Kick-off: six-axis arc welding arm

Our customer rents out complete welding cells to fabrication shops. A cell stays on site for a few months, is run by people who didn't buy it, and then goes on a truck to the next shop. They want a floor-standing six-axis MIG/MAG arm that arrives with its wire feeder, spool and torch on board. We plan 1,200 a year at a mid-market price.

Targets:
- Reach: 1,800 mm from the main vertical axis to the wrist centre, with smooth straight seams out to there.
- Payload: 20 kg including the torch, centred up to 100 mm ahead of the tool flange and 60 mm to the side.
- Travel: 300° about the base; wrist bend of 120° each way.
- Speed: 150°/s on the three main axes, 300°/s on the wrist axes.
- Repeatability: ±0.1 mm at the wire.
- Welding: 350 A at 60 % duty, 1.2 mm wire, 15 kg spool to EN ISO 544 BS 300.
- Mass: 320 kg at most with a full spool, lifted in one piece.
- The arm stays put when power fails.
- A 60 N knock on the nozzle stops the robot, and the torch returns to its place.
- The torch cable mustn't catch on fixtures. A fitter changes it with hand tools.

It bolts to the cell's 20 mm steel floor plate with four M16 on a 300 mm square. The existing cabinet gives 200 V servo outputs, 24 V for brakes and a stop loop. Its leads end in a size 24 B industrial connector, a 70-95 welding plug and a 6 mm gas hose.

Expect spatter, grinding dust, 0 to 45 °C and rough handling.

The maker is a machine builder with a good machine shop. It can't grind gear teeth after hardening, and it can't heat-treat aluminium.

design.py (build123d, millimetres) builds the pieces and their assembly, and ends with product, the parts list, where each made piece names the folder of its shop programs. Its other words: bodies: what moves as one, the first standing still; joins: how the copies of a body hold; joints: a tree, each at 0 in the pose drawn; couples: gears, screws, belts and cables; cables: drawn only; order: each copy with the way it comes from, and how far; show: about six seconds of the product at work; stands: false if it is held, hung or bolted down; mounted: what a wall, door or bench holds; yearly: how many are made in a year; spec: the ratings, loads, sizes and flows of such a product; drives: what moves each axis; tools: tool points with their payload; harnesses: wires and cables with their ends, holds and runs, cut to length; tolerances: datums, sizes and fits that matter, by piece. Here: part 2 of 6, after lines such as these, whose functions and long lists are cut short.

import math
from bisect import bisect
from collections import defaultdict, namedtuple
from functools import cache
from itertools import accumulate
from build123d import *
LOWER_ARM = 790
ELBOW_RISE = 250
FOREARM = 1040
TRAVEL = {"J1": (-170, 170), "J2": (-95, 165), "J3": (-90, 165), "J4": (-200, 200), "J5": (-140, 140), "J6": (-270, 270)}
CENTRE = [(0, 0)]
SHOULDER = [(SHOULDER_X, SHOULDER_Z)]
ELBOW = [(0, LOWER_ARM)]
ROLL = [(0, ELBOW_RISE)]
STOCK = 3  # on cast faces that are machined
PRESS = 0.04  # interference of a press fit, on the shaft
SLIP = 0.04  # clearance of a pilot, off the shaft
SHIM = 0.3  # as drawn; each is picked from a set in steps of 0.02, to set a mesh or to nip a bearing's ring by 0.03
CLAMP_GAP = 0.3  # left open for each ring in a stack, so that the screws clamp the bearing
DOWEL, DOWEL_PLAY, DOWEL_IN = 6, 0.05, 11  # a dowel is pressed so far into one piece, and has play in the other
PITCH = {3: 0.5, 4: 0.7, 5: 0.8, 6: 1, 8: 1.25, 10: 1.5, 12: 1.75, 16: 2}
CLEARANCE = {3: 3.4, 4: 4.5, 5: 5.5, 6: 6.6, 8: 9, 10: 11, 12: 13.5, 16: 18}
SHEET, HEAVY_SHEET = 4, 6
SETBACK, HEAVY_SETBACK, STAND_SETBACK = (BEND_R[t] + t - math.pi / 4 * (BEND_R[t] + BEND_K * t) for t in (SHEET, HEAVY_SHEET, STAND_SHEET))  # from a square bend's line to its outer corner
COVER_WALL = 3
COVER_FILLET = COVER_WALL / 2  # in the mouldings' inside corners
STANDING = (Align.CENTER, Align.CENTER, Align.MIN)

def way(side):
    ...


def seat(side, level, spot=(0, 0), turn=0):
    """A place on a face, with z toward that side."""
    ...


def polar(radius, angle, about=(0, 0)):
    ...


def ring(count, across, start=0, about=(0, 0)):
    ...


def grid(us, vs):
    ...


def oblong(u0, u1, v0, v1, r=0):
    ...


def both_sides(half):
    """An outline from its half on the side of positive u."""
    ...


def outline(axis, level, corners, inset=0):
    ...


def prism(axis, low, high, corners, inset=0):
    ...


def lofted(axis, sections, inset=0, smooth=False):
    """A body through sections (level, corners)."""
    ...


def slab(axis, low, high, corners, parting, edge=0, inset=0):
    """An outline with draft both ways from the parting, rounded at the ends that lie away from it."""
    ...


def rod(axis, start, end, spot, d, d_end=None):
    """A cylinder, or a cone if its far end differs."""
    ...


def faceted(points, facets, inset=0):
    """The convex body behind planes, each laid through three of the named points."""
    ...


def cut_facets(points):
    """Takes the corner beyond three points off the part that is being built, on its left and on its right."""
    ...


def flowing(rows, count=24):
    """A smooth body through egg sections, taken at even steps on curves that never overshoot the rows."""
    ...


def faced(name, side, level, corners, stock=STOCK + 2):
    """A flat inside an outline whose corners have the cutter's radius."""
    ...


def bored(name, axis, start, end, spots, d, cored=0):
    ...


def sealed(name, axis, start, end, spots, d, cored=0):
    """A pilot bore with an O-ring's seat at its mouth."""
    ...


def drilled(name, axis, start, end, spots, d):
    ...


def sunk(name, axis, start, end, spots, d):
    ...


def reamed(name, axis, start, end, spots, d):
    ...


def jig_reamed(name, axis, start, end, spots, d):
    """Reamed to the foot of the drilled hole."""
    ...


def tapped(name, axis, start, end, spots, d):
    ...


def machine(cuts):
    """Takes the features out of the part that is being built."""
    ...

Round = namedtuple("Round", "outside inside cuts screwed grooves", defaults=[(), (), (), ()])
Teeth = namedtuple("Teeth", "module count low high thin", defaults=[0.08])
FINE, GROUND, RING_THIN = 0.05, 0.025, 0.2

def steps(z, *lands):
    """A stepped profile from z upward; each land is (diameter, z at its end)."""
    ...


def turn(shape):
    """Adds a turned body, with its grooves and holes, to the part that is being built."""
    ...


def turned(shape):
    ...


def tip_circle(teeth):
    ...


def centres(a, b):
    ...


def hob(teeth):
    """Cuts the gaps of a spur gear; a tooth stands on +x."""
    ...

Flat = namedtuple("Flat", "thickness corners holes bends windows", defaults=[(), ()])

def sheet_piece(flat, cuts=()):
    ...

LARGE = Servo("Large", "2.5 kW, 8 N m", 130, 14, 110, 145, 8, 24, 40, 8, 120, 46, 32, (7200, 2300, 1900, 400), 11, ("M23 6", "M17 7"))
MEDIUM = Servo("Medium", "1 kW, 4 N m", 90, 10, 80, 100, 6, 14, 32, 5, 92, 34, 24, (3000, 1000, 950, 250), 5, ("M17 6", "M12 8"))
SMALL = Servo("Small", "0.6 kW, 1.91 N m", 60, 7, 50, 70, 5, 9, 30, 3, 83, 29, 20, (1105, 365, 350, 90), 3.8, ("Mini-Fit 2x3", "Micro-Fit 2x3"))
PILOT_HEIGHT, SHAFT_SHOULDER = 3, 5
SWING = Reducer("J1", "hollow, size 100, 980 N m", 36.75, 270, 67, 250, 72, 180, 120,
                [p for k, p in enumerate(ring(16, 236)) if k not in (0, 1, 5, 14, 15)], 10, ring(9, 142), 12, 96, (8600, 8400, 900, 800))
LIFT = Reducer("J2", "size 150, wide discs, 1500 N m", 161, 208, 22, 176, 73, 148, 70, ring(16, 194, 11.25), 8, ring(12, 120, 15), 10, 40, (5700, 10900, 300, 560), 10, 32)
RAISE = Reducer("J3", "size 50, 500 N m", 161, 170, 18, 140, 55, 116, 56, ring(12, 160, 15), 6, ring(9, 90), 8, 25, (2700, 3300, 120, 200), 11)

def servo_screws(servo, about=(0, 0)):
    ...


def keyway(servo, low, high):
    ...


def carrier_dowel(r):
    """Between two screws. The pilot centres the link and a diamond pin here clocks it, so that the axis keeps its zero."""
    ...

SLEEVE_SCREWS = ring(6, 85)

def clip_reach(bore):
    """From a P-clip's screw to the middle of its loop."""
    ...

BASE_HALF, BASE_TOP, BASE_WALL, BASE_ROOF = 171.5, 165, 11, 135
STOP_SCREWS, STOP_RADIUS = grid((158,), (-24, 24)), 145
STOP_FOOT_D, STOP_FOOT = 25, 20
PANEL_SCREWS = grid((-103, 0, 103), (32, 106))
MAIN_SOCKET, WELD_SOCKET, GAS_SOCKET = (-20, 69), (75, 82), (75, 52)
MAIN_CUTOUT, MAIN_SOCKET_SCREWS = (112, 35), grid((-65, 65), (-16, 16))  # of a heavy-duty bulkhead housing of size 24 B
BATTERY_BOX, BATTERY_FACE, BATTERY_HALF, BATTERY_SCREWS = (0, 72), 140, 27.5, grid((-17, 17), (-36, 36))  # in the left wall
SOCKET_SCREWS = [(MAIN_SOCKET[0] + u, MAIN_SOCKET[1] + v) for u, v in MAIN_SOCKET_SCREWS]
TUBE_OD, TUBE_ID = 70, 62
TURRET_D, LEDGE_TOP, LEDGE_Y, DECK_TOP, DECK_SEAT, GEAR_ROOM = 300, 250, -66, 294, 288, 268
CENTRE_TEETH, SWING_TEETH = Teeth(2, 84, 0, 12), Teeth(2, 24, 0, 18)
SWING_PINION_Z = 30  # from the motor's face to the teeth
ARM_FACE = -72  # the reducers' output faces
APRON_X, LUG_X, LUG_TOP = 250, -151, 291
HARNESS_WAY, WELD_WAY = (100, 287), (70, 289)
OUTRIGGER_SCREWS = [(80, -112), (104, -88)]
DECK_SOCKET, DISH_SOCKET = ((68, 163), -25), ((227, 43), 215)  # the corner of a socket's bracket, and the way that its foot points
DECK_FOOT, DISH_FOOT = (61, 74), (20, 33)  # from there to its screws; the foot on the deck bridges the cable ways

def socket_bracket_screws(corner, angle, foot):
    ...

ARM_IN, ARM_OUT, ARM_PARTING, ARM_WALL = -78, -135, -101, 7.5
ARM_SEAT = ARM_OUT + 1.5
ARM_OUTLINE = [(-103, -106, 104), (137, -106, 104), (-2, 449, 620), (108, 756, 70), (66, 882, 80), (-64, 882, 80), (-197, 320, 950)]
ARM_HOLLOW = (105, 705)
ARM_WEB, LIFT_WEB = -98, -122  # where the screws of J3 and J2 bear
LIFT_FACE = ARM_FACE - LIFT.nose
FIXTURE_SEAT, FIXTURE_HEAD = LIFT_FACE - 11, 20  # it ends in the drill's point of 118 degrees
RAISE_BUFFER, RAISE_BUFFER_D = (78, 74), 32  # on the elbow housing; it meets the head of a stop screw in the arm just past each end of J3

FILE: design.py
RAISE_STOPS = [polar(math.hypot(*RAISE_BUFFER), math.degrees(math.atan2(*RAISE_BUFFER[::-1])) + end + math.copysign(13.9, end), ELBOW[0]) for end in TRAVEL["J3"]]
ARM_DOWELS = [(LIFT_FACE, carrier_dowel(LIFT)), (ARM_FACE, (carrier_dowel(RAISE)[0], LOWER_ARM))]
ARM_WINDOWS, ARM_WINDOW_D = [(-68, 285), (-62, 510)], 80  # core prints
ARM_LID_SCREWS = ring(4, 98, 45)
ARM_PADS = [((-112, 526), -20), ((-126, 322), 3)]  # middle and lean of the two accessory pads
ARM_PAD_HOLES = [polar(r, 90 + lean, middle) for middle, lean in ARM_PADS for r in (-25, 25)]
ARM_BUFFER, ARM_MARK = (-14, 150), (-36, 692)  # the pad carries the zero mark of J3
BUFFER_PAD, SPARE_STOP = [(-14, 174, 6), (-62, 172, 12), (-88, 138, 12), (-68, 110, 12), (-14, 124, 6)], (-62, 142)  # its hole takes a stop that shortens the travel
ELBOW_SCREWS = [(x, z + LOWER_ARM) for x, z in RAISE.carrier_screws]
ARM_CLIPS = [(-60, 185), (-95, 398), (-45, 640)]
ARM_CUTS = [
    drilled("fixture holes", "Y", ARM_IN - 6, LIFT_WEB - 5, CENTRE + ELBOW, 8.5),
    sunk("fixture screw's head", "Y", ARM_PARTING + 1, FIXTURE_SEAT, CENTRE, FIXTURE_HEAD),
    faced("J2 face and buffer seat", "+Y", ARM_FACE, oblong(-100, 100, -100, 185, 10)),
    faced("J3 face", "+Y", ARM_FACE, oblong(-85, 85, LOWER_ARM - 85, LOWER_ARM + 85, 10)),
    faced("J3 stop seats", "+Y", ARM_FACE, oblong(-100, 85, LOWER_ARM - 115, LOWER_ARM - 50, 10)),
    *(faced("accessory pad", "+Y", ARM_FACE, oblong(x - 32, x + 32, z - 46, z + 46, 10)) for (x, z), _ in ARM_PADS),
    bored("room for the J2 reducer", "Y", ARM_FACE, LIFT_FACE, CENTRE, LIFT.body + 3, 40),
    bored("J2 pilot", "Y", LIFT_FACE, LIFT_FACE - 5, CENTRE, LIFT.spigot, 40),
    bored("J3 pilot", "Y", ARM_FACE, ARM_FACE - 5, ELBOW, RAISE.spigot),
    drilled("J2 screws", "Y", LIFT_FACE, LIFT_WEB - 4, LIFT.carrier_screws, CLEARANCE[LIFT.carrier_screw]),
    drilled("J3 screws", "Y", ARM_FACE, ARM_WEB - 4, ELBOW_SCREWS, CLEARANCE[RAISE.carrier_screw]),
    *(jig_reamed("carrier dowel", "Y", level, level - DOWEL_IN - 1, [spot], DOWEL) for level, spot in ARM_DOWELS),
    tapped("accessory holes", "Y", ARM_FACE, ARM_FACE - 17, ARM_PAD_HOLES, 6),
    tapped("buffer screw", "Y", ARM_FACE, ARM_FACE - 19, [ARM_BUFFER, SPARE_STOP], 12),
    tapped("J3 stop screws", "Y", ARM_FACE, ARM_FACE - 19, RAISE_STOPS, 12),
    sunk("J2 screw seats", "Y", LIFT_WEB - 4, LIFT_WEB, LIFT.carrier_screws, 20),
    sunk("J3 screw seats", "Y", ARM_WEB - 4, ARM_WEB, ELBOW_SCREWS, 18),
    bored("lid seats", "Y", ARM_OUT, ARM_SEAT, ARM_WINDOWS, 114, 70),
    sunk("clip seats", "Y", ARM_OUT, ARM_SEAT, ARM_CLIPS, 20),
    tapped("lid screws", "Y", ARM_SEAT, ARM_SEAT + 10, [(x + u, z + v) for x, z in ARM_WINDOWS for u, v in ARM_LID_SCREWS], 5),
    tapped("clip screws", "Y", ARM_SEAT, ARM_SEAT + 11, ARM_CLIPS, 6),
]


@cache
def arm_casting():
    with BuildPart() as arm:
        add(slab("Y", ARM_OUT, ARM_IN, ARM_OUTLINE, ARM_PARTING, 9))
        for spot, d in ((CENTRE[0], 190), (ELBOW[0], 152), (ARM_BUFFER, 52)):
            add(rod("Y", ARM_IN - 3, ARM_FACE + STOCK, spot, d + 10, d))
        add(slab("Y", ARM_IN - 2, ARM_FACE - 2, BUFFER_PAD, ARM_IN - 2, 3))
        for middle, lean in ARM_PADS:
            add(seat("+Y", ARM_IN - 1, middle, -lean) * lofted("Z", [(0, oblong(-15, 15, -42, 42, 7)), (10, oblong(-10, 10, -35, 35, 3))]))
        add(seat("+Y", ARM_IN - 1, ARM_MARK, 20) * lofted("Z", [(0, oblong(-12, 12, -17, 17, 5)), (5, oblong(-9, 9, -14, 14, 3))]))
        add([rod("Y", ARM_IN - 3, ARM_FACE + 2, spot, 27, 24) for spot in RAISE_STOPS])
        for spot, d, web in ((CENTRE[0], 156, LIFT_WEB), (ELBOW[0], 126, ARM_WEB)):
            add(rod("Y", ARM_OUT - 1, web - 3.5, spot, d + 12, d), mode=Mode.SUBTRACT)
        add(rod("Y", ARM_FACE + 4, ARM_PARTING + 0.5, CENTRE[0], LIFT.body - 3, LIFT.body - 6), mode=Mode.SUBTRACT)
        add(rod("Y", ARM_FACE + 4, ARM_IN - 6, ELBOW[0], 48, 42), mode=Mode.SUBTRACT)
    return arm.part


def arm_core(past=1):
    with BuildPart() as core:
        add(slab("Y", ARM_OUT + ARM_WALL, ARM_IN - ARM_WALL, ARM_OUTLINE, ARM_PARTING, 4, ARM_WALL))
        add(slab("Y", -150, -60, oblong(-300, 300, *ARM_HOLLOW), ARM_PARTING), mode=Mode.INTERSECT)
        add([rod("Y", ARM_OUT + 12, ARM_OUT - past, spot, ARM_WINDOW_D, ARM_WINDOW_D - (12 + past) / 10) for spot in ARM_WINDOWS])
    return core.part


def make_lower_arm():
    with BuildPart() as arm:
        add(arm_casting())
        add(arm_core(), mode=Mode.SUBTRACT)
        machine(ARM_CUTS)
        add(rod("Y", FIXTURE_SEAT, FIXTURE_SEAT - 4, CENTRE[0], FIXTURE_HEAD, FIXTURE_HEAD - 8 * math.tan(math.radians(59))), mode=Mode.SUBTRACT)
    return arm.part


# ---------------------------------------------------------------- elbow housing
RAISE_SEAT, RAISE_FLOOR, RAISE_MOTOR_Y = ARM_FACE + RAISE.seat, ARM_FACE + RAISE.length + 1, 4
NECK_LEFT, TRAY_SEAT, TRAY_SCREWS = 50, 104, grid((-68, -5), (-20, 30))
GEARBOX_REAR, GEARBOX_FLOOR, GEARBOX_FRONT, GEARBOX_HALF = 165, 230, 335, 98
NECK = [(-93, -93, 92), (55, -93, 150), (250, 38, 200), (312, 180, 15), (180, 180, 5), (180, 88, 6), (22, 88, 6), (14, TRAY_SEAT + 4, 4), (-93, TRAY_SEAT + 4, 14)]
MOTOR_WELL = oblong(-58, 60, -54, 76, 16)
DISH = [(88, -58, 12), (226, 38, 20), (238, 62, 4), (150, 62, 6), (142, 76, 6), (88, 76, 12)]
GEARBOX = both_sides([(0, 64, 300), (76, 68, 28), (GEARBOX_HALF, 170, 100), (GEARBOX_HALF, 307, 97), (0, 364, 97)])
GEARBOX_NOSE = both_sides([(0, 146, 60), (48, 158, 40), (84, 205, 60), (84, 299, 83), (0, 348, 83)])
RIDGE = [(GEARBOX_REAR - 2, 300, 0), (330, 300, 0), (330, 328, 6), (262, 370, 20), (GEARBOX_REAR - 2, 366, 0)]
ROLL_TEETH, WHEEL_TEETH, PINION_TEETH = Teeth(1.25, 126, 0, 15, RING_THIN), Teeth(1.25, 56, 0, 13, GROUND), Teeth(1.25, 18, 0, 15, GROUND)
SECOND_SHAFT = polar(centres(ROLL_TEETH, PINION_TEETH), -90, ROLL[0])
FIRST_SHAFT = polar(centres(WHEEL_TEETH, PINION_TEETH), -25, SECOND_SHAFT)
ROLL_MOTOR = polar(centres(WHEEL_TEETH, PINION_TEETH), 200, FIRST_SHAFT)
ROLL_BEARING, SHAFT_BEARING, LAST_BEARING = (100, 125, 13), (12, 24, 6), (12, 37, 12)  # 71820, 6901, and a 6301 for the 2.7 kN beside the last pinion
RING_SPIGOT = GEARBOX_FRONT - 2
ROLL_SEAT = RING_SPIGOT - SHIM - 2 * ROLL_BEARING[2]
ROLL_RING_SCREWS = ring(8, 145, 22.5)
GEAR_COVER_SCREWS = [polar(90.5, a, ROLL[0]) for a in (-25, 20, 65, 115, 160, 205)] + [(-80, 150), (73, 101), (-73, 101)]
GEAR_COVER_PINS, GEAR_COVER_LOW = [polar(90.5, 42, ROLL[0]), (-78, 180)], 92
ELBOW_COVER_SCREWS = [(-82, 20), (-10, -76), (50, -66)]
FACET_COVER_Y, FACET_COVER_SCREWS = GEARBOX_HALF - 2, [(288, 222), (180, 228)]
RAISE_SEAL = (RAISE.hub, 40, 7)
RAISE_PORTS, RAISE_PORT_LEVEL = [("Z", (10, RAISE_FLOOR + 2)), ("X", (RAISE_FLOOR + 2, 10))], -93
ELBOW_PLUG, ELBOW_PLUG_SEAT = (282, 48), 326
ROLL_DRAIN, ROLL_DRAIN_SEAT, ROLL_VENT = (208, 132), -84, (0, 322)  # both are opened while J4 is greased
WAVE_ROOM = 1.5  # in front of each countershaft's bearing, for a wave washer
NOSE_FACET = [(308, 52, 316), (272, 90, 283), (308, 83, 262)]
CHIN_CLIP, CHIN_SEAT, CHIN_WAY = (-34, 78), 286, (23, 57)
DISH_DRAINS, GEARBOX_FIXTURE = [(126, -12), (126, 58), (205, 44)], ring(4, 138, 45, ROLL[0])
ELBOW_CUTS = [
    drilled("fixture and drain holes", "Y", RAISE_SEAT - STOCK, RAISE_SEAT + 9, DISH_DRAINS, 8.5),
    drilled("fixture holes", "X", GEARBOX_FRONT + 5, 289, GEARBOX_FIXTURE, 6),
    faced("J3 reducer face", "-Y", RAISE_SEAT, oblong(-105, 115, -115, 125, 10)),
    *sealed("J3 reducer seat", "Y", RAISE_SEAT, RAISE_FLOOR, CENTRE, RAISE.body),
    tapped("J3 case screws", "Y", RAISE_SEAT, RAISE_SEAT + 20, RAISE.case_screws, RAISE.case_screw),
    tapped("J3 buffer screw", "Y", RAISE_SEAT, RAISE_SEAT + 30, [RAISE_BUFFER], 12),
    sunk("J4 drain seat", "Y", -GEARBOX_HALF, ROLL_DRAIN_SEAT, [ROLL_DRAIN], 18),
    tapped("J4 drain", "Y", ROLL_DRAIN_SEAT, ROLL_DRAIN_SEAT + 14, [ROLL_DRAIN], 8),
    drilled("J4 drain way", "Y", ROLL_DRAIN_SEAT + 14, -40, [ROLL_DRAIN], 6),
    *(tapped("J3 grease port", axis, RAISE_PORT_LEVEL, RAISE_PORT_LEVEL + 13, [spot], 8) for axis, spot in RAISE_PORTS),
    *(drilled("J3 grease way", axis, RAISE_PORT_LEVEL + 13, -68, [spot], 6) for axis, spot in RAISE_PORTS),
    faced("faceted cover seat", "+Y", FACET_COVER_Y, oblong(140, 304, 135, 290, 10), 3),
    faced("motor cover seat", "+Y", NECK_LEFT, oblong(-105, 100, -115, 130, 10)),
    faced("socket bracket seat", "+Y", NECK_LEFT, oblong(176, 243, -6, 61, 10)),
    tapped("socket bracket screws", "Y", NECK_LEFT, NECK_LEFT - 9, socket_bracket_screws(*DISH_SOCKET, DISH_FOOT), 5),
    faced("J3 motor seat", "+Y", RAISE_MOTOR_Y, oblong(-49, 49, -49, 49, 10)),
    faced("wire notch", "+Y", 22, oblong(40, 110, 30, 66, 10), 30),
    bored("J3 motor pilot", "Y", RAISE_MOTOR_Y, RAISE_MOTOR_Y - 4, CENTRE, MEDIUM.pilot),
    bored("J3 seal seat", "Y", RAISE_MOTOR_Y - 4, RAISE_MOTOR_Y - 15, CENTRE, RAISE_SEAL[1]),
    bored("J3 input way", "Y", RAISE_MOTOR_Y - 15, RAISE_FLOOR - 1, CENTRE, 32),
    tapped("J3 motor screws", "Y", RAISE_MOTOR_Y, RAISE_MOTOR_Y - 12, servo_screws(MEDIUM), MEDIUM.screw),
    tapped("motor cover screws", "Y", NECK_LEFT, NECK_LEFT - 11, ELBOW_COVER_SCREWS, 5),
    tapped("faceted cover screws", "Y", FACET_COVER_Y, FACET_COVER_Y - 11, FACET_COVER_SCREWS, 5),
    faced("tray seat", "+Z", TRAY_SEAT, oblong(-115, 35, -80, 75, 10)),
    tapped("tray screws", "Z", TRAY_SEAT, TRAY_SEAT - 19, TRAY_SCREWS, 8),
    sunk("grease inlet seat", "Z", ELBOW_PLUG_SEAT + 16, ELBOW_PLUG_SEAT, [ELBOW_PLUG], 13),
    tapped("grease inlet", "Z", ELBOW_PLUG_SEAT, ELBOW_PLUG_SEAT - 11, [ELBOW_PLUG], 6),
    drilled("grease way", "Z", ELBOW_PLUG_SEAT - 11, 298, [ELBOW_PLUG], 4),
    *(faced("foot of the gear cover face", side, level, oblong(GEARBOX_REAR - 21, GEARBOX_REAR, GEAR_COVER_LOW - 9, 125, 10), 93) for side, level in (("-Y", 1), ("+Y", -1))),
    faced("gear cover face", "-X", GEARBOX_REAR, oblong(-190, 190, TRAY_SEAT + 7, 390, 40), 7),
    bored("first countershaft seat", "X", GEARBOX_FLOOR, GEARBOX_FLOOR + 2 + SHAFT_BEARING[2] + WAVE_ROOM, [FIRST_SHAFT], SHAFT_BEARING[1]),
    bored("second countershaft seat", "X", GEARBOX_FLOOR, GEARBOX_FLOOR + LAST_BEARING[2] + WAVE_ROOM, [SECOND_SHAFT], LAST_BEARING[1]),
    reamed("cover dowels", "X", GEARBOX_REAR, GEARBOX_REAR + 10, GEAR_COVER_PINS, 6),
    tapped("gear cover screws", "X", GEARBOX_REAR, GEARBOX_REAR + 13, GEAR_COVER_SCREWS, 5),
    faced("bearing ring face", "+X", GEARBOX_FRONT, oblong(-150, 150, 140, 360, 31.5), 7),
    bored("J4 bearing seat", "X", GEARBOX_FRONT, ROLL_SEAT, ROLL, ROLL_BEARING[1], 112),
    tapped("bearing ring screws", "X", GEARBOX_FRONT, GEARBOX_FRONT - 14, [(y, z + ELBOW_RISE) for y, z in ROLL_RING_SCREWS], 5),
    faced("clip seat", "+X", CHIN_SEAT, oblong(-60, 12, 58, 122, 10), 7),
    tapped("clip screw", "X", CHIN_SEAT, CHIN_SEAT - 11, [CHIN_CLIP], 6),
    sunk("harness way", "X", 272, 200, [CHIN_WAY], 36),
]


@cache
def elbow_casting():
    with BuildPart() as gearbox:
        add(lofted("X", [(GEARBOX_REAR - 8, GEARBOX), (258, GEARBOX), (308, GEARBOX_NOSE)]))
        cut_facets(NOSE_FACET)
        add(rod("X", 300, GEARBOX_FRONT + 8, ROLL[0], 160))
        add(slab("Y", -110, 110, oblong(GEARBOX_REAR - 5, GEARBOX_FRONT + 5, 0, 400), 0), mode=Mode.INTERSECT)
    with BuildPart() as housing:
        add(slab("Y", RAISE_SEAT - STOCK, NECK_LEFT + 2, NECK, 0, 2))
        add(slab("Y", RAISE_MOTOR_Y + STOCK, 60, MOTOR_WELL, 60, 3), mode=Mode.SUBTRACT)
        add(rod("Y", RAISE_SEAT - 4, RAISE_FLOOR - STOCK, (0, 0), RAISE.body - 6, RAISE.body - 9), mode=Mode.SUBTRACT)
        add(gearbox.part)
        add(slab("Y", -24, 24, RIDGE, 0))
        add(rod("Y", 70, FACET_COVER_Y + 2, FACET_COVER_SCREWS[0], 20, 17))
        add(slab("Y", -47, 0, [(250, 64, 2), (CHIN_SEAT + STOCK, 67, 5), (CHIN_SEAT + STOCK, 92, 5), (262, 98, 2)], 0))
        add(slab("Y", 60, 88, oblong(300, 334, 238, 262, 4), 60, 2))  # zero mark
    return housing.part


def elbow_core(past=8):
    with BuildPart() as core:
        add(rod("X", GEARBOX_REAR - past, GEARBOX_FLOOR, ROLL[0], 168))
        add(prism("X", GEARBOX_REAR - past, GEARBOX_FLOOR, oblong(-44, 82, 100, 215, 38)))
        add(rod("X", GEARBOX_FLOOR, 290, ROLL[0], 150))
        add(rod("X", GEARBOX_FLOOR, GEARBOX_FLOOR + 19, SECOND_SHAFT, LAST_BEARING[1] + 16), mode=Mode.SUBTRACT)
        add(rod("X", 290, GEARBOX_FRONT + past, ROLL[0], 117))
    return core.part


def dish_core(past=0):
    return slab("Y", RAISE_SEAT + 8, NECK_LEFT + 3 + past, DISH, 0)


def dish_bosses():
    return [rod("Y", NECK_LEFT - 16, NECK_LEFT + 1.5, spot, 15) for spot in socket_bracket_screws(*DISH_SOCKET, DISH_FOOT)]


def make_elbow_housing():
    with BuildPart() as housing:
        add(elbow_casting())
        add([elbow_core(), dish_core() - dish_bosses()], mode=Mode.SUBTRACT)
        machine(ELBOW_CUTS)
    return housing.part


ELBOW_COVER_END = 164
ELBOW_COVER_SECTIONS = [(y, [(rear, low, 44), (front, low, 44), (front, top - 4, 30), (rear, top, 36)])
                        for y, rear, front, low, top in ((30, -75, 76, -67, 101), (90, -72, 72, -63, 98), (135, -67, 64, -57, 94), (175, -56, 46, -42, 84))]
ELBOW_COVER_CUTS = [drilled("screws", "Y", NECK_LEFT, NECK_LEFT + COVER_WALL + 1, ELBOW_COVER_SCREWS, CLEARANCE[5])]


def elbow_cover_form(inset=0):
    with BuildPart() as form:
        add(lofted("Y", ELBOW_COVER_SECTIONS, inset, True))
        split(bisect_by=Plane.ZX.offset(ELBOW_COVER_END - inset), keep=Keep.BOTTOM)
        fillet(form.faces().sort_by(Axis.Y)[-1].edges(), 14 - inset)
    return form.part


def elbow_cover_tabs():
    return [seat("+Y", NECK_LEFT, spot, -math.degrees(math.atan2(spot[1], spot[0]))) * slab("Z", 0, COVER_WALL, oblong(-26, 7, -8, 8, 6), 0) for spot in ELBOW_COVER_SCREWS]


def elbow_cover_shell():
    with BuildPart() as cover:
        add(elbow_cover_form())
        split(bisect_by=Plane.ZX.offset(NECK_LEFT))
        add(elbow_cover_tabs())
        add(elbow_cover_form(COVER_WALL), mode=Mode.SUBTRACT)
    return cover.part


def make_elbow_cover():
    with BuildPart() as cover:
        add(elbow_cover_shell())
        machine(ELBOW_COVER_CUTS)
    return cover.part


# Capitals are the corners of the rim, small letters those of the crown.
FACET_POINTS = {"A": (313, 95, 240), "B": (186, 95, 263), "C": (88, 95, 135), "D": (104, 95, 52), "E": (200, 95, 44), "F": (341, 95, 180),
                "a": (282, 150, 207), "b": (218, 150, 241), "c": (132, 150, 145), "d": (130, 150, 116), "e": (235, 150, 121),
                "f": (146, 128, 56), "g": (212, 128, 60)}
FACETS = ["abe", "ABb", "BCc", "CDd", "DEf", "EFe", "FAa", "deg"]
FACET_COVER_CUTS = [drilled("screws", "Y", FACET_COVER_Y, FACET_COVER_Y + COVER_WALL + 1, FACET_COVER_SCREWS, CLEARANCE[5])]


def facet_cover_form(inset=0):
    with BuildPart() as form:
        add(faceted(FACET_POINTS, FACETS, inset))
        split(bisect_by=Plane.ZX.offset(FACET_COVER_Y - inset))
        if inset:
            fillet([e for e in form.edges() if e.center().Y > FACET_COVER_Y], COVER_FILLET)
        for spot in FACET_COVER_SCREWS:  # screw wells
            add(rod("Y", FACET_COVER_Y + COVER_WALL - inset, 155, spot, 11 + 2 * inset, 15 + 2 * inset), mode=Mode.SUBTRACT)
    return form.part


def facet_cover_shell():
    with BuildPart() as cover:
        add(facet_cover_form())
        add(facet_cover_form(COVER_WALL), mode=Mode.SUBTRACT)
    return cover.part


def make_facet_cover():
    with BuildPart() as cover:
        add(facet_cover_shell())
        machine(FACET_COVER_CUTS)
    return cover.part


# ---------------------------------------------------------------- forearm
FOREARM_ROOT, FOREARM_END, SCOOP_X, PARTITION = 362, 785, 708, -22.5
FOREARM_ROWS = [(FOREARM_ROOT - 7, 75, -75, 75, 2), (374, 75, -77, 75, 2.1), (432, 72, -116, 72, 5.5), (600, 69, -118, 68, 6), (700, 68, -117, 66, 6), (FOREARM_END + 7, 67, -114, 64, 6)]
BAY_RIM, BAY_FLOOR, BAY_FRONT, BAY_HALF = -103, -40, 770, 53
BAY_REAR, BAY_WELL = 428, -29
BAY = oblong(BAY_REAR, BAY_FRONT - 2, -BAY_HALF, BAY_HALF, 10)
# Under its rim the bay is cored out to walls of 7, and pads on its floor carry the brackets and clips
BAY_LIP, BAY_ROOM = BAY_RIM + 16, [(BAY_REAR + 2, -62.5, 12), (BAY_FRONT - 8, -57.5, 12), (BAY_FRONT - 8, 57.5, 12), (BAY_REAR + 2, 62.5, 12)]
ROOT_HOLLOW, ROOT_WALL = 396, 7  # the tunnel's core reaches back round the pipe's boss

BAY_COVER = [(400, -46, 10), (424, -63, 30), (782, -63, 8), (782, 63, 8), (424, 63, 30), (400, 46, 10)]  # also the flat rim that its gasket lies on
GROMMET_SPOT, GROMMET_D = (-41, 0), 18  # the only way into the bay
FOREARM_PAD = [(545, -60, 0), (580, -74.5, 6), (636, -74, 3), (642, -60, 0)]
DRIVE_Y, STAGGER, OFFSET = -80, 3, 20
BEND_LINE, TWIST_LINE = (DRIVE_Y, -OFFSET), (DRIVE_Y - STAGGER, OFFSET)  # the hypoid pinions' axes
BEND_MOTOR_X, TWIST_MOTOR_X, BEND_FLOOR = 718, 562, BAY_FLOOR + STAGGER
BRACKET_SCREWS, BRACKET_DOWELS = grid((17,), (-23, 23)), grid((17,), (-14, 14))
BRACKET_SEATS = [(BEND_MOTOR_X, BEND_FLOOR, -OFFSET), (TWIST_MOTOR_X, BAY_FLOOR, OFFSET)]
CHEEK_SCREWS, CHEEK_DOWELS = {8: grid((-49,), (-35, 35)), 6: grid((-96.5,), (-39, 0, 39))}, grid((-70,), (-47, 47))
BAY_SCREWS = grid(range(440, 761, 80), (-57.5, 57.5)) + grid((406,), (-24, 24))
ROOT_SCREWS, ROOT_DOWEL = ring(8, 84, 22.5), (0, 42)
PIPE_OD, PIPE_ID, ROLL_BORE, ROOT_PILOT = 48, 44, 72, 110
PIPE_SEAT = (412, BAY_REAR)
BAY_CLIPS = grid((468, 560), (-42,))
PINION_BEARING, PINION_SEAL, NUT_ROOM = (15, 35, 11), (12, 22, 5), 6
PINION_SEAL_X = FOREARM_END - NUT_ROOM - PINION_SEAL[2] - 0.5
FOREARM_CUTS = [
    faced("cover seat", "-Y", BAY_RIM, oblong(325, 860, -80, 80, 31.5), 7),
    faced("bay floor and walls", "-Y", BAY_FLOOR, oblong(BAY_REAR, BAY_FRONT, -BAY_HALF, BAY_HALF, 8), BAY_FLOOR - BAY_RIM),
    faced("J5 bracket seat", "-Y", BEND_FLOOR, oblong(BEND_MOTOR_X - 22, BEND_MOTOR_X + 36, 1 - BAY_HALF, 12, 8), STAGGER),
    faced("room to slide the J6 motor in", "-Y", -60, oblong(PIPE_SEAT[0], 450, -16, 45, 8), 43),
    faced("grommet face", "-Y", BAY_WELL, oblong(BAY_REAR, 450, -20, 20, 8), BAY_WELL - BAY_FLOOR),
    tapped("clip screw", "Y", BAY_FLOOR, BAY_FLOOR + 10, BAY_CLIPS, 6),
    tapped("cover screws", "Y", BAY_RIM, BAY_RIM + 11, BAY_SCREWS, 4),
    *(tapped("bracket screws", "Y", y, y + 10.5, [(x + u, z + v) for u, v in BRACKET_SCREWS], 6) for x, y, z in BRACKET_SEATS),
    *(jig_reamed("bracket dowels", "Y", y, y + 7, [(x + u, z + v) for u, v in BRACKET_DOWELS], 4) for x, y, z in BRACKET_SEATS),
    faced("root face", "-X", FOREARM_ROOT, oblong(-145, 145, -105, 105, 31.5), 7),
    bored("hub pilot", "X", FOREARM_ROOT, FOREARM_ROOT + 3, CENTRE, ROOT_PILOT + 0.08, 38),
    bored("wire room", "X", FOREARM_ROOT + 3, PIPE_SEAT[0], CENTRE, ROLL_BORE, 38),
    bored("pipe seat", "X", *PIPE_SEAT, CENTRE, PIPE_OD + 0.15, 38),
    bored("cable way", "X", PIPE_SEAT[1], PIPE_SEAT[1] + 10, CENTRE, PIPE_ID, 38),
    sunk("wire way", "X", FOREARM_ROOT + 3, BAY_REAR + 1, [GROMMET_SPOT], GROMMET_D),
    tapped("root screws", "X", FOREARM_ROOT + 3, FOREARM_ROOT + 24, ROOT_SCREWS, 6),
    reamed("root dowel", "X", FOREARM_ROOT + 3, FOREARM_ROOT + 13, [ROOT_DOWEL], DOWEL + DOWEL_PLAY),
    faced("cheek face", "+X", FOREARM_END, oblong(-185, 45, -100, 100, 31.5), 7),
    bored("room for the lock nuts", "X", FOREARM_END, FOREARM_END - NUT_ROOM, [BEND_LINE, TWIST_LINE], 28),
    bored("seal seats", "X", FOREARM_END - NUT_ROOM, PINION_SEAL_X, [BEND_LINE, TWIST_LINE], PINION_SEAL[1]),
    drilled("shaft ways", "X", PINION_SEAL_X, BAY_FRONT - 1, [BEND_LINE, TWIST_LINE], 16),
    *(drilled("cheek screws", "X", FOREARM_END, BAY_FRONT - 1, spots, CLEARANCE[d]) for d, spots in CHEEK_SCREWS.items()),
    reamed("cheek dowels", "X", FOREARM_END, FOREARM_END - 9, CHEEK_DOWELS, 6.05),
]


@cache
def forearm_casting():
    with BuildPart() as forearm:
        add(flowing(FOREARM_ROWS))
        add(slab("Y", BAY_RIM - 5, -50, [(x + 20 * (x > BAY_FRONT), z, r) for x, z, r in BAY_COVER], -50, inset=-1.4))
        add(slab("Y", BAY_RIM - STOCK, 100, oblong(FOREARM_ROOT - 5, FOREARM_END + 5, -100, 100), 0), mode=Mode.INTERSECT)
        add(slab("Y", 60, 80, [(FOREARM_ROOT - 1, -13, 3), (415, -13, 12), (415, 13, 12), (FOREARM_ROOT - 1, 13, 3)], 60, 2))  # zero mark
        add(slab("Y", -14, 14, FOREARM_PAD, 0))
    return forearm.part


def forearm_core(past=8):
    """The torch cable's tunnel and the scoop that it opens into."""
    with BuildPart() as core:
        add(rod("X", ROOT_HOLLOW, FOREARM_END, (0, 0), 129, 118))
        add(rod("X", ROOT_HOLLOW, PIPE_SEAT[0] + ROOT_WALL, (0, 0), ROLL_BORE + 2 * ROOT_WALL), mode=Mode.SUBTRACT)
        add(rod("X", ROOT_HOLLOW, PIPE_SEAT[1] + 8, (0, 0), PIPE_OD + 2 * ROOT_WALL), mode=Mode.SUBTRACT)
        add(prism("Z", -80, 80, [(SCOOP_X, 80, 0), (SCOOP_X, PARTITION, 55), (FOREARM_END + past, PARTITION, 0), (FOREARM_END + past, 80, 0)]))
        split(bisect_by=Plane.ZX.offset(PARTITION))
        add(rod("X", FOREARM_ROOT - past, PIPE_SEAT[1] + 9, (0, 0), 40))
    return core.part


def bay_core():
    pads = [oblong(TWIST_MOTOR_X - 3, TWIST_MOTOR_X + 29, -11, 75, 4), oblong(BEND_MOTOR_X - 3, BEND_MOTOR_X + 29, -75, 11, 4),
            *(oblong(x - 10, x + 10, -75, z + 10, 8) for x, z in BAY_CLIPS)]
    with BuildPart() as core:
        add(prism("Y", BAY_LIP, BAY_WELL, BAY_ROOM))
        fillet(core.edges().filter_by(Plane.XZ), 5)
        add([prism("Y", BAY_FLOOR - 2, BAY_WELL, pad) for pad in pads], mode=Mode.SUBTRACT)
        add(slab("Y", BAY_RIM - STOCK - 1, BAY_FLOOR - 3, BAY, BAY_RIM - STOCK - 1, inset=1.5))
    return core.part


def make_forearm():
    with BuildPart() as forearm:
        add(forearm_casting())
        add([forearm_core(), bay_core()], mode=Mode.SUBTRACT)
        machine(FOREARM_CUTS)
    return forearm.part


BAY_GASKET = Flat(2, BAY_COVER, [(CLEARANCE[4], BAY_SCREWS)], (), [oblong(BAY_REAR - 2, BAY_FRONT, 1 - BAY_HALF, BAY_HALF - 1, 8)])
BAY_LID = BAY_RIM - 0.75 * BAY_GASKET.thickness  # the screws squeeze the foam by a quarter
BAY_COVER_CUTS = [drilled("screws", "Y", BAY_LID, BAY_LID - COVER_WALL - 1, BAY_SCREWS, CLEARANCE[4])]


def bay_cover_form(inset=0):
    return slab("Y", BAY_LID - 15 + inset, BAY_LID + inset, oblong(BAY_REAR - 4, 772, -53.9, 53.9, 14), BAY_LID + inset, 5 - inset, inset)


def bay_cover_shell():
    face = BAY_LID - COVER_WALL
    with BuildPart() as cover:
        add(slab("Y", face, BAY_LID, BAY_COVER, BAY_LID))
        add(bay_cover_form())
        fillet(cover.faces().filter_by(Plane.XZ).sort_by(Axis.Y)[1].inner_wires()[0].edges(), COVER_FILLET)
        # the fillet stops at each screw's head
        add([slab("Y", face - COVER_WALL, face, oblong(x - 4.5, x + 4.5, z - 5, z + 5), face - COVER_WALL) - bay_cover_form() for x, z in BAY_SCREWS], mode=Mode.SUBTRACT)
        add(bay_cover_form(COVER_WALL), mode=Mode.SUBTRACT)
    return cover.part


def make_bay_cover():
    with BuildPart() as cover:
        add(bay_cover_shell())
        machine(BAY_COVER_CUTS)
    return cover.part


def make_bay_gasket():
    return sheet_piece(BAY_GASKET)


def make_bay_grommet():
    return turned(Round(steps(-12, (GROMMET_D + 1.6, 0), (GROMMET_D + 5, 2)), steps(-12, (9.5, 2))))


# ---------------------------------------------------------------- wrist cheek, about the wrist centre
CHEEK_ROOT = FOREARM_END - FOREARM
CHEEK_FACE, DRUM_BACK, CHEEK_OUT, CHEEK_NECK = -46, -86, -102.5, -54
CHEEK_LID, LID_D, CHEEK_ROOM = -99, 137, 118
DRUM = [(-72, -32, 40), (-32, -72, 40), (36, -72, 14), (72, -36, 14), (72, 36, 14), (36, 72, 14), (-32, 72, 40), (-72, 32, 40)]
CHEEK_NECK_OUTLINE = [(CHEEK_ROOT + 10, -63, 0), (-150, -53, 300), (-85, -56, 90), (-35, -69, 0), (-35, 69, 0), (-85, 56, 90), (-150, 53, 300), (CHEEK_ROOT + 10, 63, 0)]
CHEEK_RAMP = [(CHEEK_ROOT + 24, -10, 0), (CHEEK_ROOT + 26, -34, 4), (-178, CHEEK_NECK, 40), (0, CHEEK_NECK, 0), (0, -10, 0)]
BEND_BEARING, BEND_SEAL = (70, 100, 13), (120, 130, 5)
BEND_SEAT = -54.5
BEND_BACK = BEND_SEAT - BEND_BEARING[2]
PINION_SEAT, NOSE_BEARING, CROSS_BEARING, LID_BEARING = -63, (18, 24, 16), (25, 47, 12), (20, 26, 12)
# J5's pinion is located, over a steel sleeve, by a shoulder 48 from the mesh: a warm cheek moves the wire by 0.012 a kelvin. J6's drift only turns the torch about the wire.
NOSE_REAR = PINION_SEAT - NOSE_BEARING[2]
THRUST_SHOULDER, THRUST_SLEEVE_LONG = NOSE_REAR - 4, 27  # the sleeve brings the bearings within a boring head's reach
THRUST_SEATS = {BEND_LINE: THRUST_SHOULDER - THRUST_SLEEVE_LONG, TWIST_LINE: CHEEK_ROOT + SHIM + 2 * PINION_BEARING[2]}
# Grease goes in behind the bearings of J5's pinion and between those of J6's, and the old leaves the gear room by the lid's two plugs
CHEEK_NIPPLES, CHEEK_NIPPLE_FACE, LID_PLUGS = [(-152, -OFFSET), (-218, OFFSET)], CHEEK_OUT - 2, ring(2, 101, 67.5)
BEND_RETAINER_SCREWS = [spot for k, spot in enumerate(ring(18, 109)) if k not in (8, 10)]  # none under the pinions
LID_SCREWS = ring(8, 128)
RAMP_SPOT, RAMP_SPOT_FACE, NECK_SPOT = (-193, -46), -50, (-177, -24)  # the spot on the ramp starts from a flat
CHEEK_CUTS = [
    faced("lid face", "-Y", CHEEK_LID, oblong(-74, 100, -95, 95, 10)),
    bored("gear room", "Y", CHEEK_LID, BEND_BACK - SHIM, CENTRE, CHEEK_ROOM),
    bored("J5 bearing seat", "Y", BEND_BACK - SHIM, BEND_SEAT, CENTRE, BEND_BEARING[1]),
    bored("hub way", "Y", BEND_SEAT, CHEEK_FACE + 4, CENTRE, 92),
    tapped("retainer screws", "Y", BEND_BACK - SHIM, BEND_BACK + 12, BEND_RETAINER_SCREWS, 4),
    tapped("lid screws", "Y", CHEEK_LID, CHEEK_LID + 10, LID_SCREWS, 4),
    sunk("grease nipple seats", "Y", CHEEK_NIPPLE_FACE - STOCK, CHEEK_NIPPLE_FACE, CHEEK_NIPPLES, 18),
    tapped("grease nipples", "Y", CHEEK_NIPPLE_FACE, CHEEK_NIPPLE_FACE + 10, CHEEK_NIPPLES, 6),
    faced("seal face", "+Y", CHEEK_FACE, oblong(-90, 100, -95, 95, 10)),
    bored("J5 seal seat", "Y", CHEEK_FACE, CHEEK_FACE - BEND_SEAL[2], CENTRE, BEND_SEAL[1], 88),
    sunk("spot face", "Y", -42, RAMP_SPOT_FACE, [RAMP_SPOT], 7),
    sunk("mastering spots", "Y", -42, CHEEK_NECK - 1.5, [RAMP_SPOT, NECK_SPOT], 4),
    faced("joint face", "-X", CHEEK_ROOT, oblong(-175, 45, -100, 100, 31.5), 7),
    faced("lightening pocket", "-X", CHEEK_ROOT + 18, oblong(-58, -29, -25, 25, 8), 18),
    bored("J5 thrust bearing seat", "X", CHEEK_ROOT, THRUST_SEATS[BEND_LINE] + 0.5, [BEND_LINE], PINION_BEARING[1]),
    bored("J6 thrust bearing seat", "X", CHEEK_ROOT, THRUST_SEATS[TWIST_LINE], [TWIST_LINE], PINION_BEARING[1]),
    sunk("room for the thrust sleeve", "X", THRUST_SEATS[BEND_LINE], THRUST_SHOULDER, [BEND_LINE], PINION_BEARING[1] - 0.5),
    *(sunk("shaft way", "X", floor, NOSE_REAR - 1, [line], NOSE_BEARING[1] + 4) for line, floor in {**THRUST_SEATS, BEND_LINE: THRUST_SHOULDER}.items()),
    reamed("front bearing seats", "X", NOSE_REAR - 1, PINION_SEAT + 0.5, [BEND_LINE, TWIST_LINE], NOSE_BEARING[1]),
    sunk("pinion ways", "X", PINION_SEAT, -48, [BEND_LINE, TWIST_LINE], NOSE_BEARING[0] + 2),
    *(tapped("joint screws", "X", CHEEK_ROOT, CHEEK_ROOT + 2.6 * d, spots, d) for d, spots in CHEEK_SCREWS.items()),
    reamed("dowels", "X", CHEEK_ROOT, CHEEK_ROOT + 13, CHEEK_DOWELS, 6),
]


@cache
def cheek_casting():
    with BuildPart() as cheek:
        add(slab("Y", CHEEK_OUT, PARTITION - 1, [(x, z, r or 12) for x, z, r in CHEEK_NECK_OUTLINE], DRIVE_Y, 9))
        add(prism("Z", -80, 80, CHEEK_RAMP), mode=Mode.SUBTRACT)
        add(slab("Y", CHEEK_OUT - 4, PARTITION, oblong(CHEEK_ROOT - 4, CHEEK_ROOT + 24, -65, 65, 5), DRIVE_Y, 3))
        add(slab("Y", DRUM_BACK, CHEEK_FACE + STOCK, DRUM, DRIVE_Y))
        add(rod("Y", DRUM_BACK + 1, CHEEK_LID - STOCK, (0, 0), LID_D + 3, LID_D + 1))
        add([rod("Y", CHEEK_OUT + 1, CHEEK_NIPPLE_FACE - 2, spot, 17, 15) for spot in CHEEK_NIPPLES])
        add(rod("Y", CHEEK_OUT - 2, DRIVE_Y - 0.5, (0, 0), 112, 110), mode=Mode.SUBTRACT)
    return cheek.part


def make_cheek():
    with BuildPart() as cheek:
        add(cheek_casting())
        machine(CHEEK_CUTS)
    return cheek.part


# ---------------------------------------------------------------- wrist head
HEAD_BACK, HEAD_FRONT, HEAD_HALF, DISC_FACE, DISC_D = 25, 64, 45, -25, 124
HEAD_OUTLINE = [(-HEAD_HALF - STOCK, -58, 0), (23, -56, 3), (HEAD_HALF, -34, 3), (HEAD_HALF, 34, 3), (23, 56, 3), (-HEAD_HALF - STOCK, 58, 0)]
DISC_SCREWS = [polar(55, 81 + 18 * k) for k in range(12)]
CAP_SCREWS, CAP_DOWELS = grid((-22, 22), (-45, 45)), grid((0,), (-49, 49))
MITRE_ROOM, MITRE_FLOOR = 81, -31.4  # the floor leaves 2.4 of wall to the sleeve seal's seat
TWIST_BEARING, TWIST_SEAL, SLEEVE_SEAL = (60, 76, 8), (65, 80, 8), (50, 58, 4)
HEAD_PLUGS, HEAD_PLUG_SEAT, HEAD_NIPPLE, HEAD_NIPPLE_FACE = grid((38,), (-39, 39)), 37, (44, 14), 56.5
SLEEVE_SEAT, HEAD_LIP = HEAD_BACK + 2, HEAD_BACK - 3  # the sleeve seal is pressed in from the gear room against a lip
ZERO_BLOCKS = grid((20,), (-50, 50))
HEAD_CUTS = [
    faced("hub face", "-Y", -HEAD_HALF, oblong(-130, 140, -95, 95, 31.5)),
    bored("mitre room", "Y", -HEAD_HALF, MITRE_FLOOR, CENTRE, MITRE_ROOM),
    drilled("disc screws", "Y", -HEAD_HALF, DISC_FACE + 1, DISC_SCREWS, CLEARANCE[4]),
    sunk("screw heads", "Y", DISC_FACE + 1, DISC_FACE - 5.5, DISC_SCREWS, 8),
    sunk("grease plug seats", "Y", HEAD_HALF, HEAD_PLUG_SEAT, HEAD_PLUGS, 14),
    tapped("grease plugs", "Y", HEAD_PLUG_SEAT, HEAD_PLUG_SEAT - 14, HEAD_PLUGS, 8),
    drilled("grease ways", "Y", HEAD_PLUG_SEAT - 14, 6, HEAD_PLUGS, 4),
    sunk("mastering spots", "Y", HEAD_HALF, HEAD_HALF - 1, grid((38,), (-21, 21)), 7),
    tapped("grease nipple", "Z", HEAD_NIPPLE_FACE, HEAD_NIPPLE_FACE - 8, [HEAD_NIPPLE], 6),
    drilled("grease way", "Z", HEAD_NIPPLE_FACE - 8, 35, [HEAD_NIPPLE], 4),
    faced("cap face", "+X", HEAD_FRONT, oblong(-115, 115, -90, 90, 31.5), 7),
    bored("retainer seat", "X", HEAD_FRONT, HEAD_FRONT - 4, CENTRE, 84),
    bored("gear room", "X", HEAD_FRONT - 4, SLEEVE_SEAT + SLEEVE_SEAL[2], CENTRE, MITRE_ROOM - 0.5),
    bored("seal seat", "X", SLEEVE_SEAT + SLEEVE_SEAL[2], SLEEVE_SEAT, CENTRE, SLEEVE_SEAL[1]),
    bored("sleeve way", "X", SLEEVE_SEAT, HEAD_LIP - 1, CENTRE, SLEEVE_SEAL[0] + 2),
    tapped("cap screws", "X", HEAD_FRONT, HEAD_FRONT - 12, CAP_SCREWS, 5),
    reamed("cap dowels", "X", HEAD_FRONT, HEAD_FRONT - 6, CAP_DOWELS, 4),
]


@cache
def head_casting():
    low = -HEAD_HALF - STOCK
    with BuildPart() as head:
        add(prism("X", 0, 80, HEAD_OUTLINE))
        add(slab("Y", low, 50, oblong(HEAD_LIP, HEAD_FRONT + 5, -80, 80), low), mode=Mode.INTERSECT)
        add(rod("Y", low, DISC_FACE, (0, 0), DISC_D + 1.5, DISC_D))
        add([slab("Y", DISC_FACE - 1, DISC_FACE + 7, oblong(x - 6, x + 5, z - 8, z + 5.5, 2), DISC_FACE - 1) for x, z in ZERO_BLOCKS])
    return head.part


def make_head():
    with BuildPart() as head:
        add(head_casting())
        machine(HEAD_CUTS)
    return head.part


# ---------------------------------------------------------------- J1 and the base's fittings
CABLE_TUBE = Round(steps(BASE_TOP - 22, (TUBE_OD, DECK_SEAT - 2)), steps(BASE_TOP - 22, (TUBE_ID, DECK_SEAT - 2)))
CENTRE_GEAR = Round(steps(0, (tip_circle(CENTRE_TEETH), CENTRE_TEETH.high)), steps(0, (SWING.hub + SLIP, 2), (74, CENTRE_TEETH.high)),
                    [drilled("screws", "Z", CENTRE_TEETH.high, -1, SLEEVE_SCREWS, CLEARANCE[5])])
SWING_PINION = Round(steps(SHAFT_SHOULDER - SWING_PINION_Z, (40, 0), (tip_circle(SWING_TEETH), SWING_TEETH.high)), steps(SHAFT_SHOULDER - SWING_PINION_Z, (LARGE.shaft, SWING_TEETH.high)),
                     [tapped("set screw", "Y", 20, 9, [(0, -11)], 6)])
STOP_PLATE, STOP_PLATE_T, STOP_PIN_SPOT, STOP_PIN_D = oblong(130, 174, -34, 34, 6), 12, (STOP_RADIUS, 0), 22
STOP_PLATE_CUTS = [drilled("screws", "Z", STOP_PLATE_T, -1, STOP_SCREWS, CLEARANCE[8]), reamed("pin", "Z", STOP_PLATE_T, -1, [STOP_PIN_SPOT], STOP_PIN_D)]
# The pin stands in the base and the plate holds it down. It is hardened and tempered to bear J1's peak torque; after a crash at speed it is changed.
STOP_PIN = Round([*steps(-STOP_FOOT, (STOP_FOOT_D - 2 * SLIP, 0), (STOP_PIN_D - 2 * SLIP, 18)), (18, 40), (18, SWING.seat - 2)])
BUFFER_D = 46
LIFT_STOP_TOP = round(polar(math.hypot(*ARM_BUFFER), math.degrees(math.atan2(*ARM_BUFFER[::-1])) - TRAVEL["J2"][0], SHOULDER[0])[1] - BUFFER_D / 2 - LUG_TOP - 0.4, 1)
LIFT_STOP = Round(steps(-13, (12, 0), (24, LIFT_STOP_TOP)), (), [drilled("tommy hole", "Y", 12, -13, [(0, LIFT_STOP_TOP - 20)], 8)], [(12, PITCH[12], -13, -3, True)], [(9.4, -3, 0)])
PANEL_T = SHEET
PANEL = Flat(PANEL_T, oblong(-111, 111, 26.5, 113, 10), [(CLEARANCE[5], PANEL_SCREWS), (20.5, [WELD_SOCKET]), (12.5, [GAS_SOCKET])], (),
             [oblong(*(middle + side * size / 2 for middle, size in zip(MAIN_SOCKET, MAIN_CUTOUT) for side in (-1, 1)), 2)])
PANEL_CUTS = [tapped("socket screws", "Z", 0, PANEL_T + 2, SOCKET_SCREWS, 4)]
BASE_CLIP, TRUNK_CLIP, WELD_CLIP = 24, 18, 15
OUTRIGGER_CLIP = (HARNESS_WAY[0] - clip_reach(TRUNK_CLIP), -152)
OUTRIGGER = Flat(SHEET, [(68, -78, 8), (114, -78, 8), (114, -100, 8), (108, -163, 8), (68, -163, 8)], [(CLEARANCE[6], [*OUTRIGGER_SCREWS, OUTRIGGER_CLIP])])
ARM_LID = Flat(2, [(*p, 20) for p in ring(8, 116, 22.5)], [(CLEARANCE[5], ARM_LID_SCREWS)])
SOCKET_RISE, SOCKET_THREAD = 28, 20
DECK_BRACKET, SOCKET_BRACKET = (Flat(SHEET, oblong(2 * SETBACK - SOCKET_RISE - 16, foot[1] + 7, -16, 16, 5),
                                     [(CLEARANCE[5], grid(foot, (0,))), (SOCKET_THREAD + 0.5, [(2 * SETBACK - SOCKET_RISE, 0)])], [((SETBACK, 0), (SETBACK, 1), 90)])
                                for foot in (DECK_FOOT, DISH_FOOT))


def make_cable_tube():
    return turned(CABLE_TUBE)


def spur_gear(blank, teeth, servo=None):
    with BuildPart() as gear:
        turn(blank)
        hob(teeth)
        if servo:
            add(keyway(servo, blank.outside[0][1], blank.outside[-1][1]), mode=Mode.SUBTRACT)
    return gear.part


def make_centre_gear():
    return spur_gear(CENTRE_GEAR, CENTRE_TEETH)


def make_swing_pinion():
    return spur_gear(SWING_PINION, SWING_TEETH, LARGE)


def plate(axis, low, high, corners, cuts):
    with BuildPart() as piece:
        extrude(Face(outline(axis, low, corners)), high - low, dir=way(axis))
        machine(cuts)
    return piece.part


def make_stop_plate():
    return plate("Z", 0, STOP_PLATE_T, STOP_PLATE, STOP_PLATE_CUTS)


def make_stop_pin():
    return turned(STOP_PIN)


def make_lift_stop():
    return turned(LIFT_STOP)


def make_panel():
    return sheet_piece(PANEL, PANEL_CUTS)


def make_outrigger():
    return sheet_piece(OUTRIGGER)


def make_arm_lid():
    return sheet_piece(ARM_LID)


def make_deck_bracket():
    return sheet_piece(DECK_BRACKET)


def make_socket_bracket():
    return sheet_piece(SOCKET_BRACKET)


SOCKET_FACE, BACKSHELL_LONG = 14, 24


def make_line_socket():
    return turned(Round(steps(-12, (SOCKET_THREAD, 0), (28, SOCKET_FACE)), (), [sunk("plug", "Z", SOCKET_FACE, 1.5, CENTRE, 23)]))


def make_backshell():
    """It is the socket's nut, and shuts its joints in."""
    with BuildPart() as shell:
        turn(Round([*steps(0, (23.5, 13)), (16, 17), (16, BACKSHELL_LONG)], steps(0, (SOCKET_THREAD, 11), (7, BACKSHELL_LONG))))
        add(make_nut(SOCKET_THREAD, 24, 5))
    return shell.part


def make_main_socket():
    with BuildPart() as socket:
        add(prism("Z", 0, 5, oblong(-70, 70, -21.5, 21.5, 4)))
        add(prism("Z", 0, 27, oblong(-60, 60, -21.5, 21.5, 4)))
        add(prism("Z", -18, 0, oblong(-55.5, 55.5, -17, 17, 2)))
        add(prism("Z", 10, 27, oblong(-56, 56, -17.5, 17.5, 2)), mode=Mode.SUBTRACT)
        with Locations((0, 0, 10)), GridLocations(14.7, 0, 6, 1):  # the modules
            Box(14.2, 30, 15, align=STANDING)
        add([rod("Y", 19 * side, 28 * side, (x, 16), 7) for x, side in grid((-37, 37), (-1, 1))])  # pegs for the hood's levers
        with Locations(*MAIN_SOCKET_SCREWS):
            Hole(CLEARANCE[4] / 2)
    return socket.part


def make_battery_box():
    with BuildPart() as box:
        add(prism("Z", 0, 5, oblong(-34, 34, -41, 41, 4)))
        add(prism("Z", -46, 16, oblong(-BATTERY_HALF, BATTERY_HALF, -BATTERY_HALF, BATTERY_HALF, 10)))
        with Locations(*BATTERY_SCREWS):
            Hole(CLEARANCE[4] / 2)
    return box.part


def make_bulkhead(d):
    """A socket or coupling that goes through the panel; its thread points to -z."""
    return turned(Round(steps(-22, (d, 0), (1.4 * d, 5), (1.1 * d, 20)), steps(-22, (4, 4), (0.6 * d, 20))))


def make_buffer(d, high):
    return turned(Round([(d, 0), (d, high - 3), (d - 4, high)], steps(0, (13, high - 12), (min(24, d - 12), high))))


def make_nut(d, flats, high):
    with BuildPart() as nut:
        with BuildSketch():
            RegularPolygon(flats / 2, 6, major_radius=False)
            Circle(d / 2, mode=Mode.SUBTRACT)
        extrude(amount=high)
    return nut.part


# ---------------------------------------------------------------- J4, along the forearm's x
GEAR_COVER_X, GEAR_COVER_INSET = GEARBOX_REAR - 12, 2.5
SPINDLE_D, SPINDLE_WEB, ROLL_GEAR_X = 105, 294, 205.5
ROLL_GEAR_SEAT = SPINDLE_D + 0.09  # ground; the gear is shrunk on, and holds 380 N m
ROLL_SEAL, SPINDLE_SEAL = (ROOT_PILOT, 130, 12), (SPINDLE_D, 120, 7)
# The last wheel is a scissor gear. Four springs turn its thin half against the other with 25 N m, so that the pinion's teeth touch on both flanks.
# That mesh is cut with 0.25 of backlash, 0.34 in radius; quench and shrink fit take up to 0.22 of it, and the springs the rest.
# A pin in a setting hole holds the halves in line until the pinion is in. The two stages before are bought with ground teeth, and leave 0.9 minutes of arc, 0.07 each way at the wire
SCISSOR_TEETH, SCISSOR_BORE, SCISSOR_X = ROLL_TEETH._replace(high=6), 107, ROLL_GEAR_X + ROLL_TEETH.high
SCISSOR_SPRING, SCISSOR_RADIUS = {"wire": 1.4, "outer": 8, "active_coils": 7, "free_length": 25, "fitted_length": 20}, 64.5
SETTING_HOLES = ring(2, 2 * SCISSOR_RADIUS, 45)
HUB_REAR, HUB_FRONT, ROOT_DOWEL_HOLE = ROLL_SEAT + 3, FOREARM_ROOT + 3, DOWEL_IN + 1
SPINDLE_FRONT = HUB_REAR - 2 * CLAMP_GAP


def spring_pockets(side, face, hand):
    """Each half's pocket bears on one end of the spring, and leaves the other 2 free."""
    half, wide, deep = SCISSOR_SPRING["fitted_length"] / 2, SCISSOR_SPRING["outer"] / 2 + 3, SCISSOR_SPRING["outer"] / 2 + 0.1
    pocket = oblong(SCISSOR_RADIUS - wide, SCISSOR_RADIUS + wide, hand - half - 1, hand + half + 1, 3)
    cuts = [drilled("fixture and setting holes", "Z", face, face - way(side).Z * (ROLL_TEETH.high + 1), SETTING_HOLES, 6)]
    for _ in range(4):
        cuts.append(faced("spring pocket", side, face - way(side).Z * deep, pocket, deep))
        pocket = [(-v, u, r) for u, v, r in pocket]
    return cuts


ROLL_HUB = Round(steps(HUB_REAR, (ROLL_BEARING[0] + PRESS / 2, RING_SPIGOT - SHIM), (ROOT_PILOT - SLIP, HUB_FRONT)), steps(HUB_REAR, (ROLL_BORE, HUB_FRONT)),
                 [drilled("screws", "Z", HUB_FRONT, HUB_REAR - 1, ROOT_SCREWS, CLEARANCE[6]),
                  reamed("forearm dowel", "Z", HUB_FRONT, HUB_FRONT - ROOT_DOWEL_HOLE, [ROOT_DOWEL], DOWEL), reamed("spindle dowel", "Z", HUB_REAR, HUB_REAR + ROOT_DOWEL_HOLE, [ROOT_DOWEL], DOWEL)])
ROLL_SPINDLE = Round(steps(GEAR_COVER_X - 1, (SPINDLE_D, ROLL_GEAR_X), (ROLL_GEAR_SEAT, SCISSOR_X), (SCISSOR_BORE - SLIP, SCISSOR_X + SCISSOR_TEETH.high + 0.1),
                           (110, ROLL_SEAT), (ROLL_BEARING[0] - SLIP, SPINDLE_FRONT)),
                     steps(GEAR_COVER_X - 1, (96, SPINDLE_WEB), (ROLL_BORE, SPINDLE_FRONT)),
                     [drilled("screws", "Z", SPINDLE_FRONT, SPINDLE_WEB - 1, ROOT_SCREWS, CLEARANCE[6]), reamed("dowel", "Z", SPINDLE_FRONT, SPINDLE_FRONT - 9.5, [ROOT_DOWEL], DOWEL + DOWEL_PLAY)])
ROLL_GEAR = Round(steps(0, (tip_circle(ROLL_TEETH), ROLL_TEETH.high)), steps(0, (SPINDLE_D, ROLL_TEETH.high)), spring_pockets("+Z", ROLL_TEETH.high, 1))
SCISSOR_GEAR = Round(steps(0, (tip_circle(ROLL_TEETH), SCISSOR_TEETH.high)), steps(0, (SCISSOR_BORE, SCISSOR_TEETH.high)), spring_pockets("-Z", 0, -1))
RING_FRONT, RING_HEADS = FOREARM_ROOT - 2, FOREARM_ROOT - 9
BEARING_RING = Round(steps(RING_SPIGOT, (ROLL_BEARING[1] - 3 * SLIP, GEARBOX_FRONT), (162, 347), (158, RING_FRONT)), steps(RING_SPIGOT, (119, RING_FRONT - 13), (ROLL_SEAL[1], RING_FRONT)),
                     [drilled("screws", "Z", RING_FRONT, GEARBOX_FRONT - 1, ROLL_RING_SCREWS, CLEARANCE[5]), sunk("heads", "Z", RING_FRONT, RING_HEADS, ROLL_RING_SCREWS, 9.5)])
SHAFT_REAR = GEARBOX_REAR - SHAFT_BEARING[2]
JOURNAL, WHEEL_BORE = SHAFT_BEARING[0] - 0.025, 16  # the bearings go on inside the gearbox, so they are glued and not pressed
FIRST_TEETH, SECOND_TEETH = PINION_TEETH._replace(low=187, high=202), PINION_TEETH._replace(low=205, high=227, thin=FINE)
FRONT_JOURNALS = {FIRST_TEETH: (GEARBOX_FLOOR + 2, SHAFT_BEARING[2]), SECOND_TEETH: (GEARBOX_FLOOR, LAST_BEARING[2])}  # start and length
# Each front bearing floats in its seat on a wave washer, which holds the shaft against the cover and gives 0.5 either way.
WAVE_WASHERS = {"Countershaft": (18.6, 23.6, 0.25), "Last": (30, 36.5, 0.4)}  # bore, outside, strip
WHEEL = Round(steps(0, (tip_circle(WHEEL_TEETH), WHEEL_TEETH.high)), steps(0, (WHEEL_BORE, WHEEL_TEETH.high)))
ROLL_PINION_Z, ROLL_SET_SCREW = 16, (0, -5.5)  # it is keyed, pressed home on the shaft's shoulder, and locked by a set screw
ROLL_PINION = Round(steps(SHAFT_SHOULDER - ROLL_PINION_Z, (19, 0), (tip_circle(PINION_TEETH), PINION_TEETH.high)), steps(SHAFT_SHOULDER - ROLL_PINION_Z, (SMALL.shaft - PRESS / 2, PINION_TEETH.high)),
                    [tapped("set screw", "Y", 9.5, 2.5, [ROLL_SET_SCREW], 4)])
GEAR_COVER = both_sides([(82, GEAR_COVER_LOW, 8), *GEARBOX[2:5]])

COVER_CLIP, WELD_COVER_CLIP, TWIST_CLIP_Y, TWIST_CLIP_OUT = (46, 120), (-58, 156), -55, 86
ANCHOR_SCREWS = grid((-76,), (ELBOW_RISE - 9, ELBOW_RISE + 9))
ANCHOR = Flat(SHEET, oblong(-85, TWIST_CLIP_Y - 2 * SETBACK + TWIST_CLIP_OUT + 9, ELBOW_RISE - 24, ELBOW_RISE + 18, 4), [(CLEARANCE[5], ANCHOR_SCREWS)],
              [((TWIST_CLIP_Y - SETBACK, 1), (TWIST_CLIP_Y - SETBACK, 0), 90)])  # holds the wrist wires where they start to wind round J4
WRIST_CLIP = 10
ANCHOR_CLIP = (ELBOW_RISE - clip_reach(WRIST_CLIP), TWIST_CLIP_OUT)
ANCHOR_CUTS = [drilled("clip", "X", TWIST_CLIP_Y, TWIST_CLIP_Y - SHEET - 1, [ANCHOR_CLIP], CLEARANCE[6])]
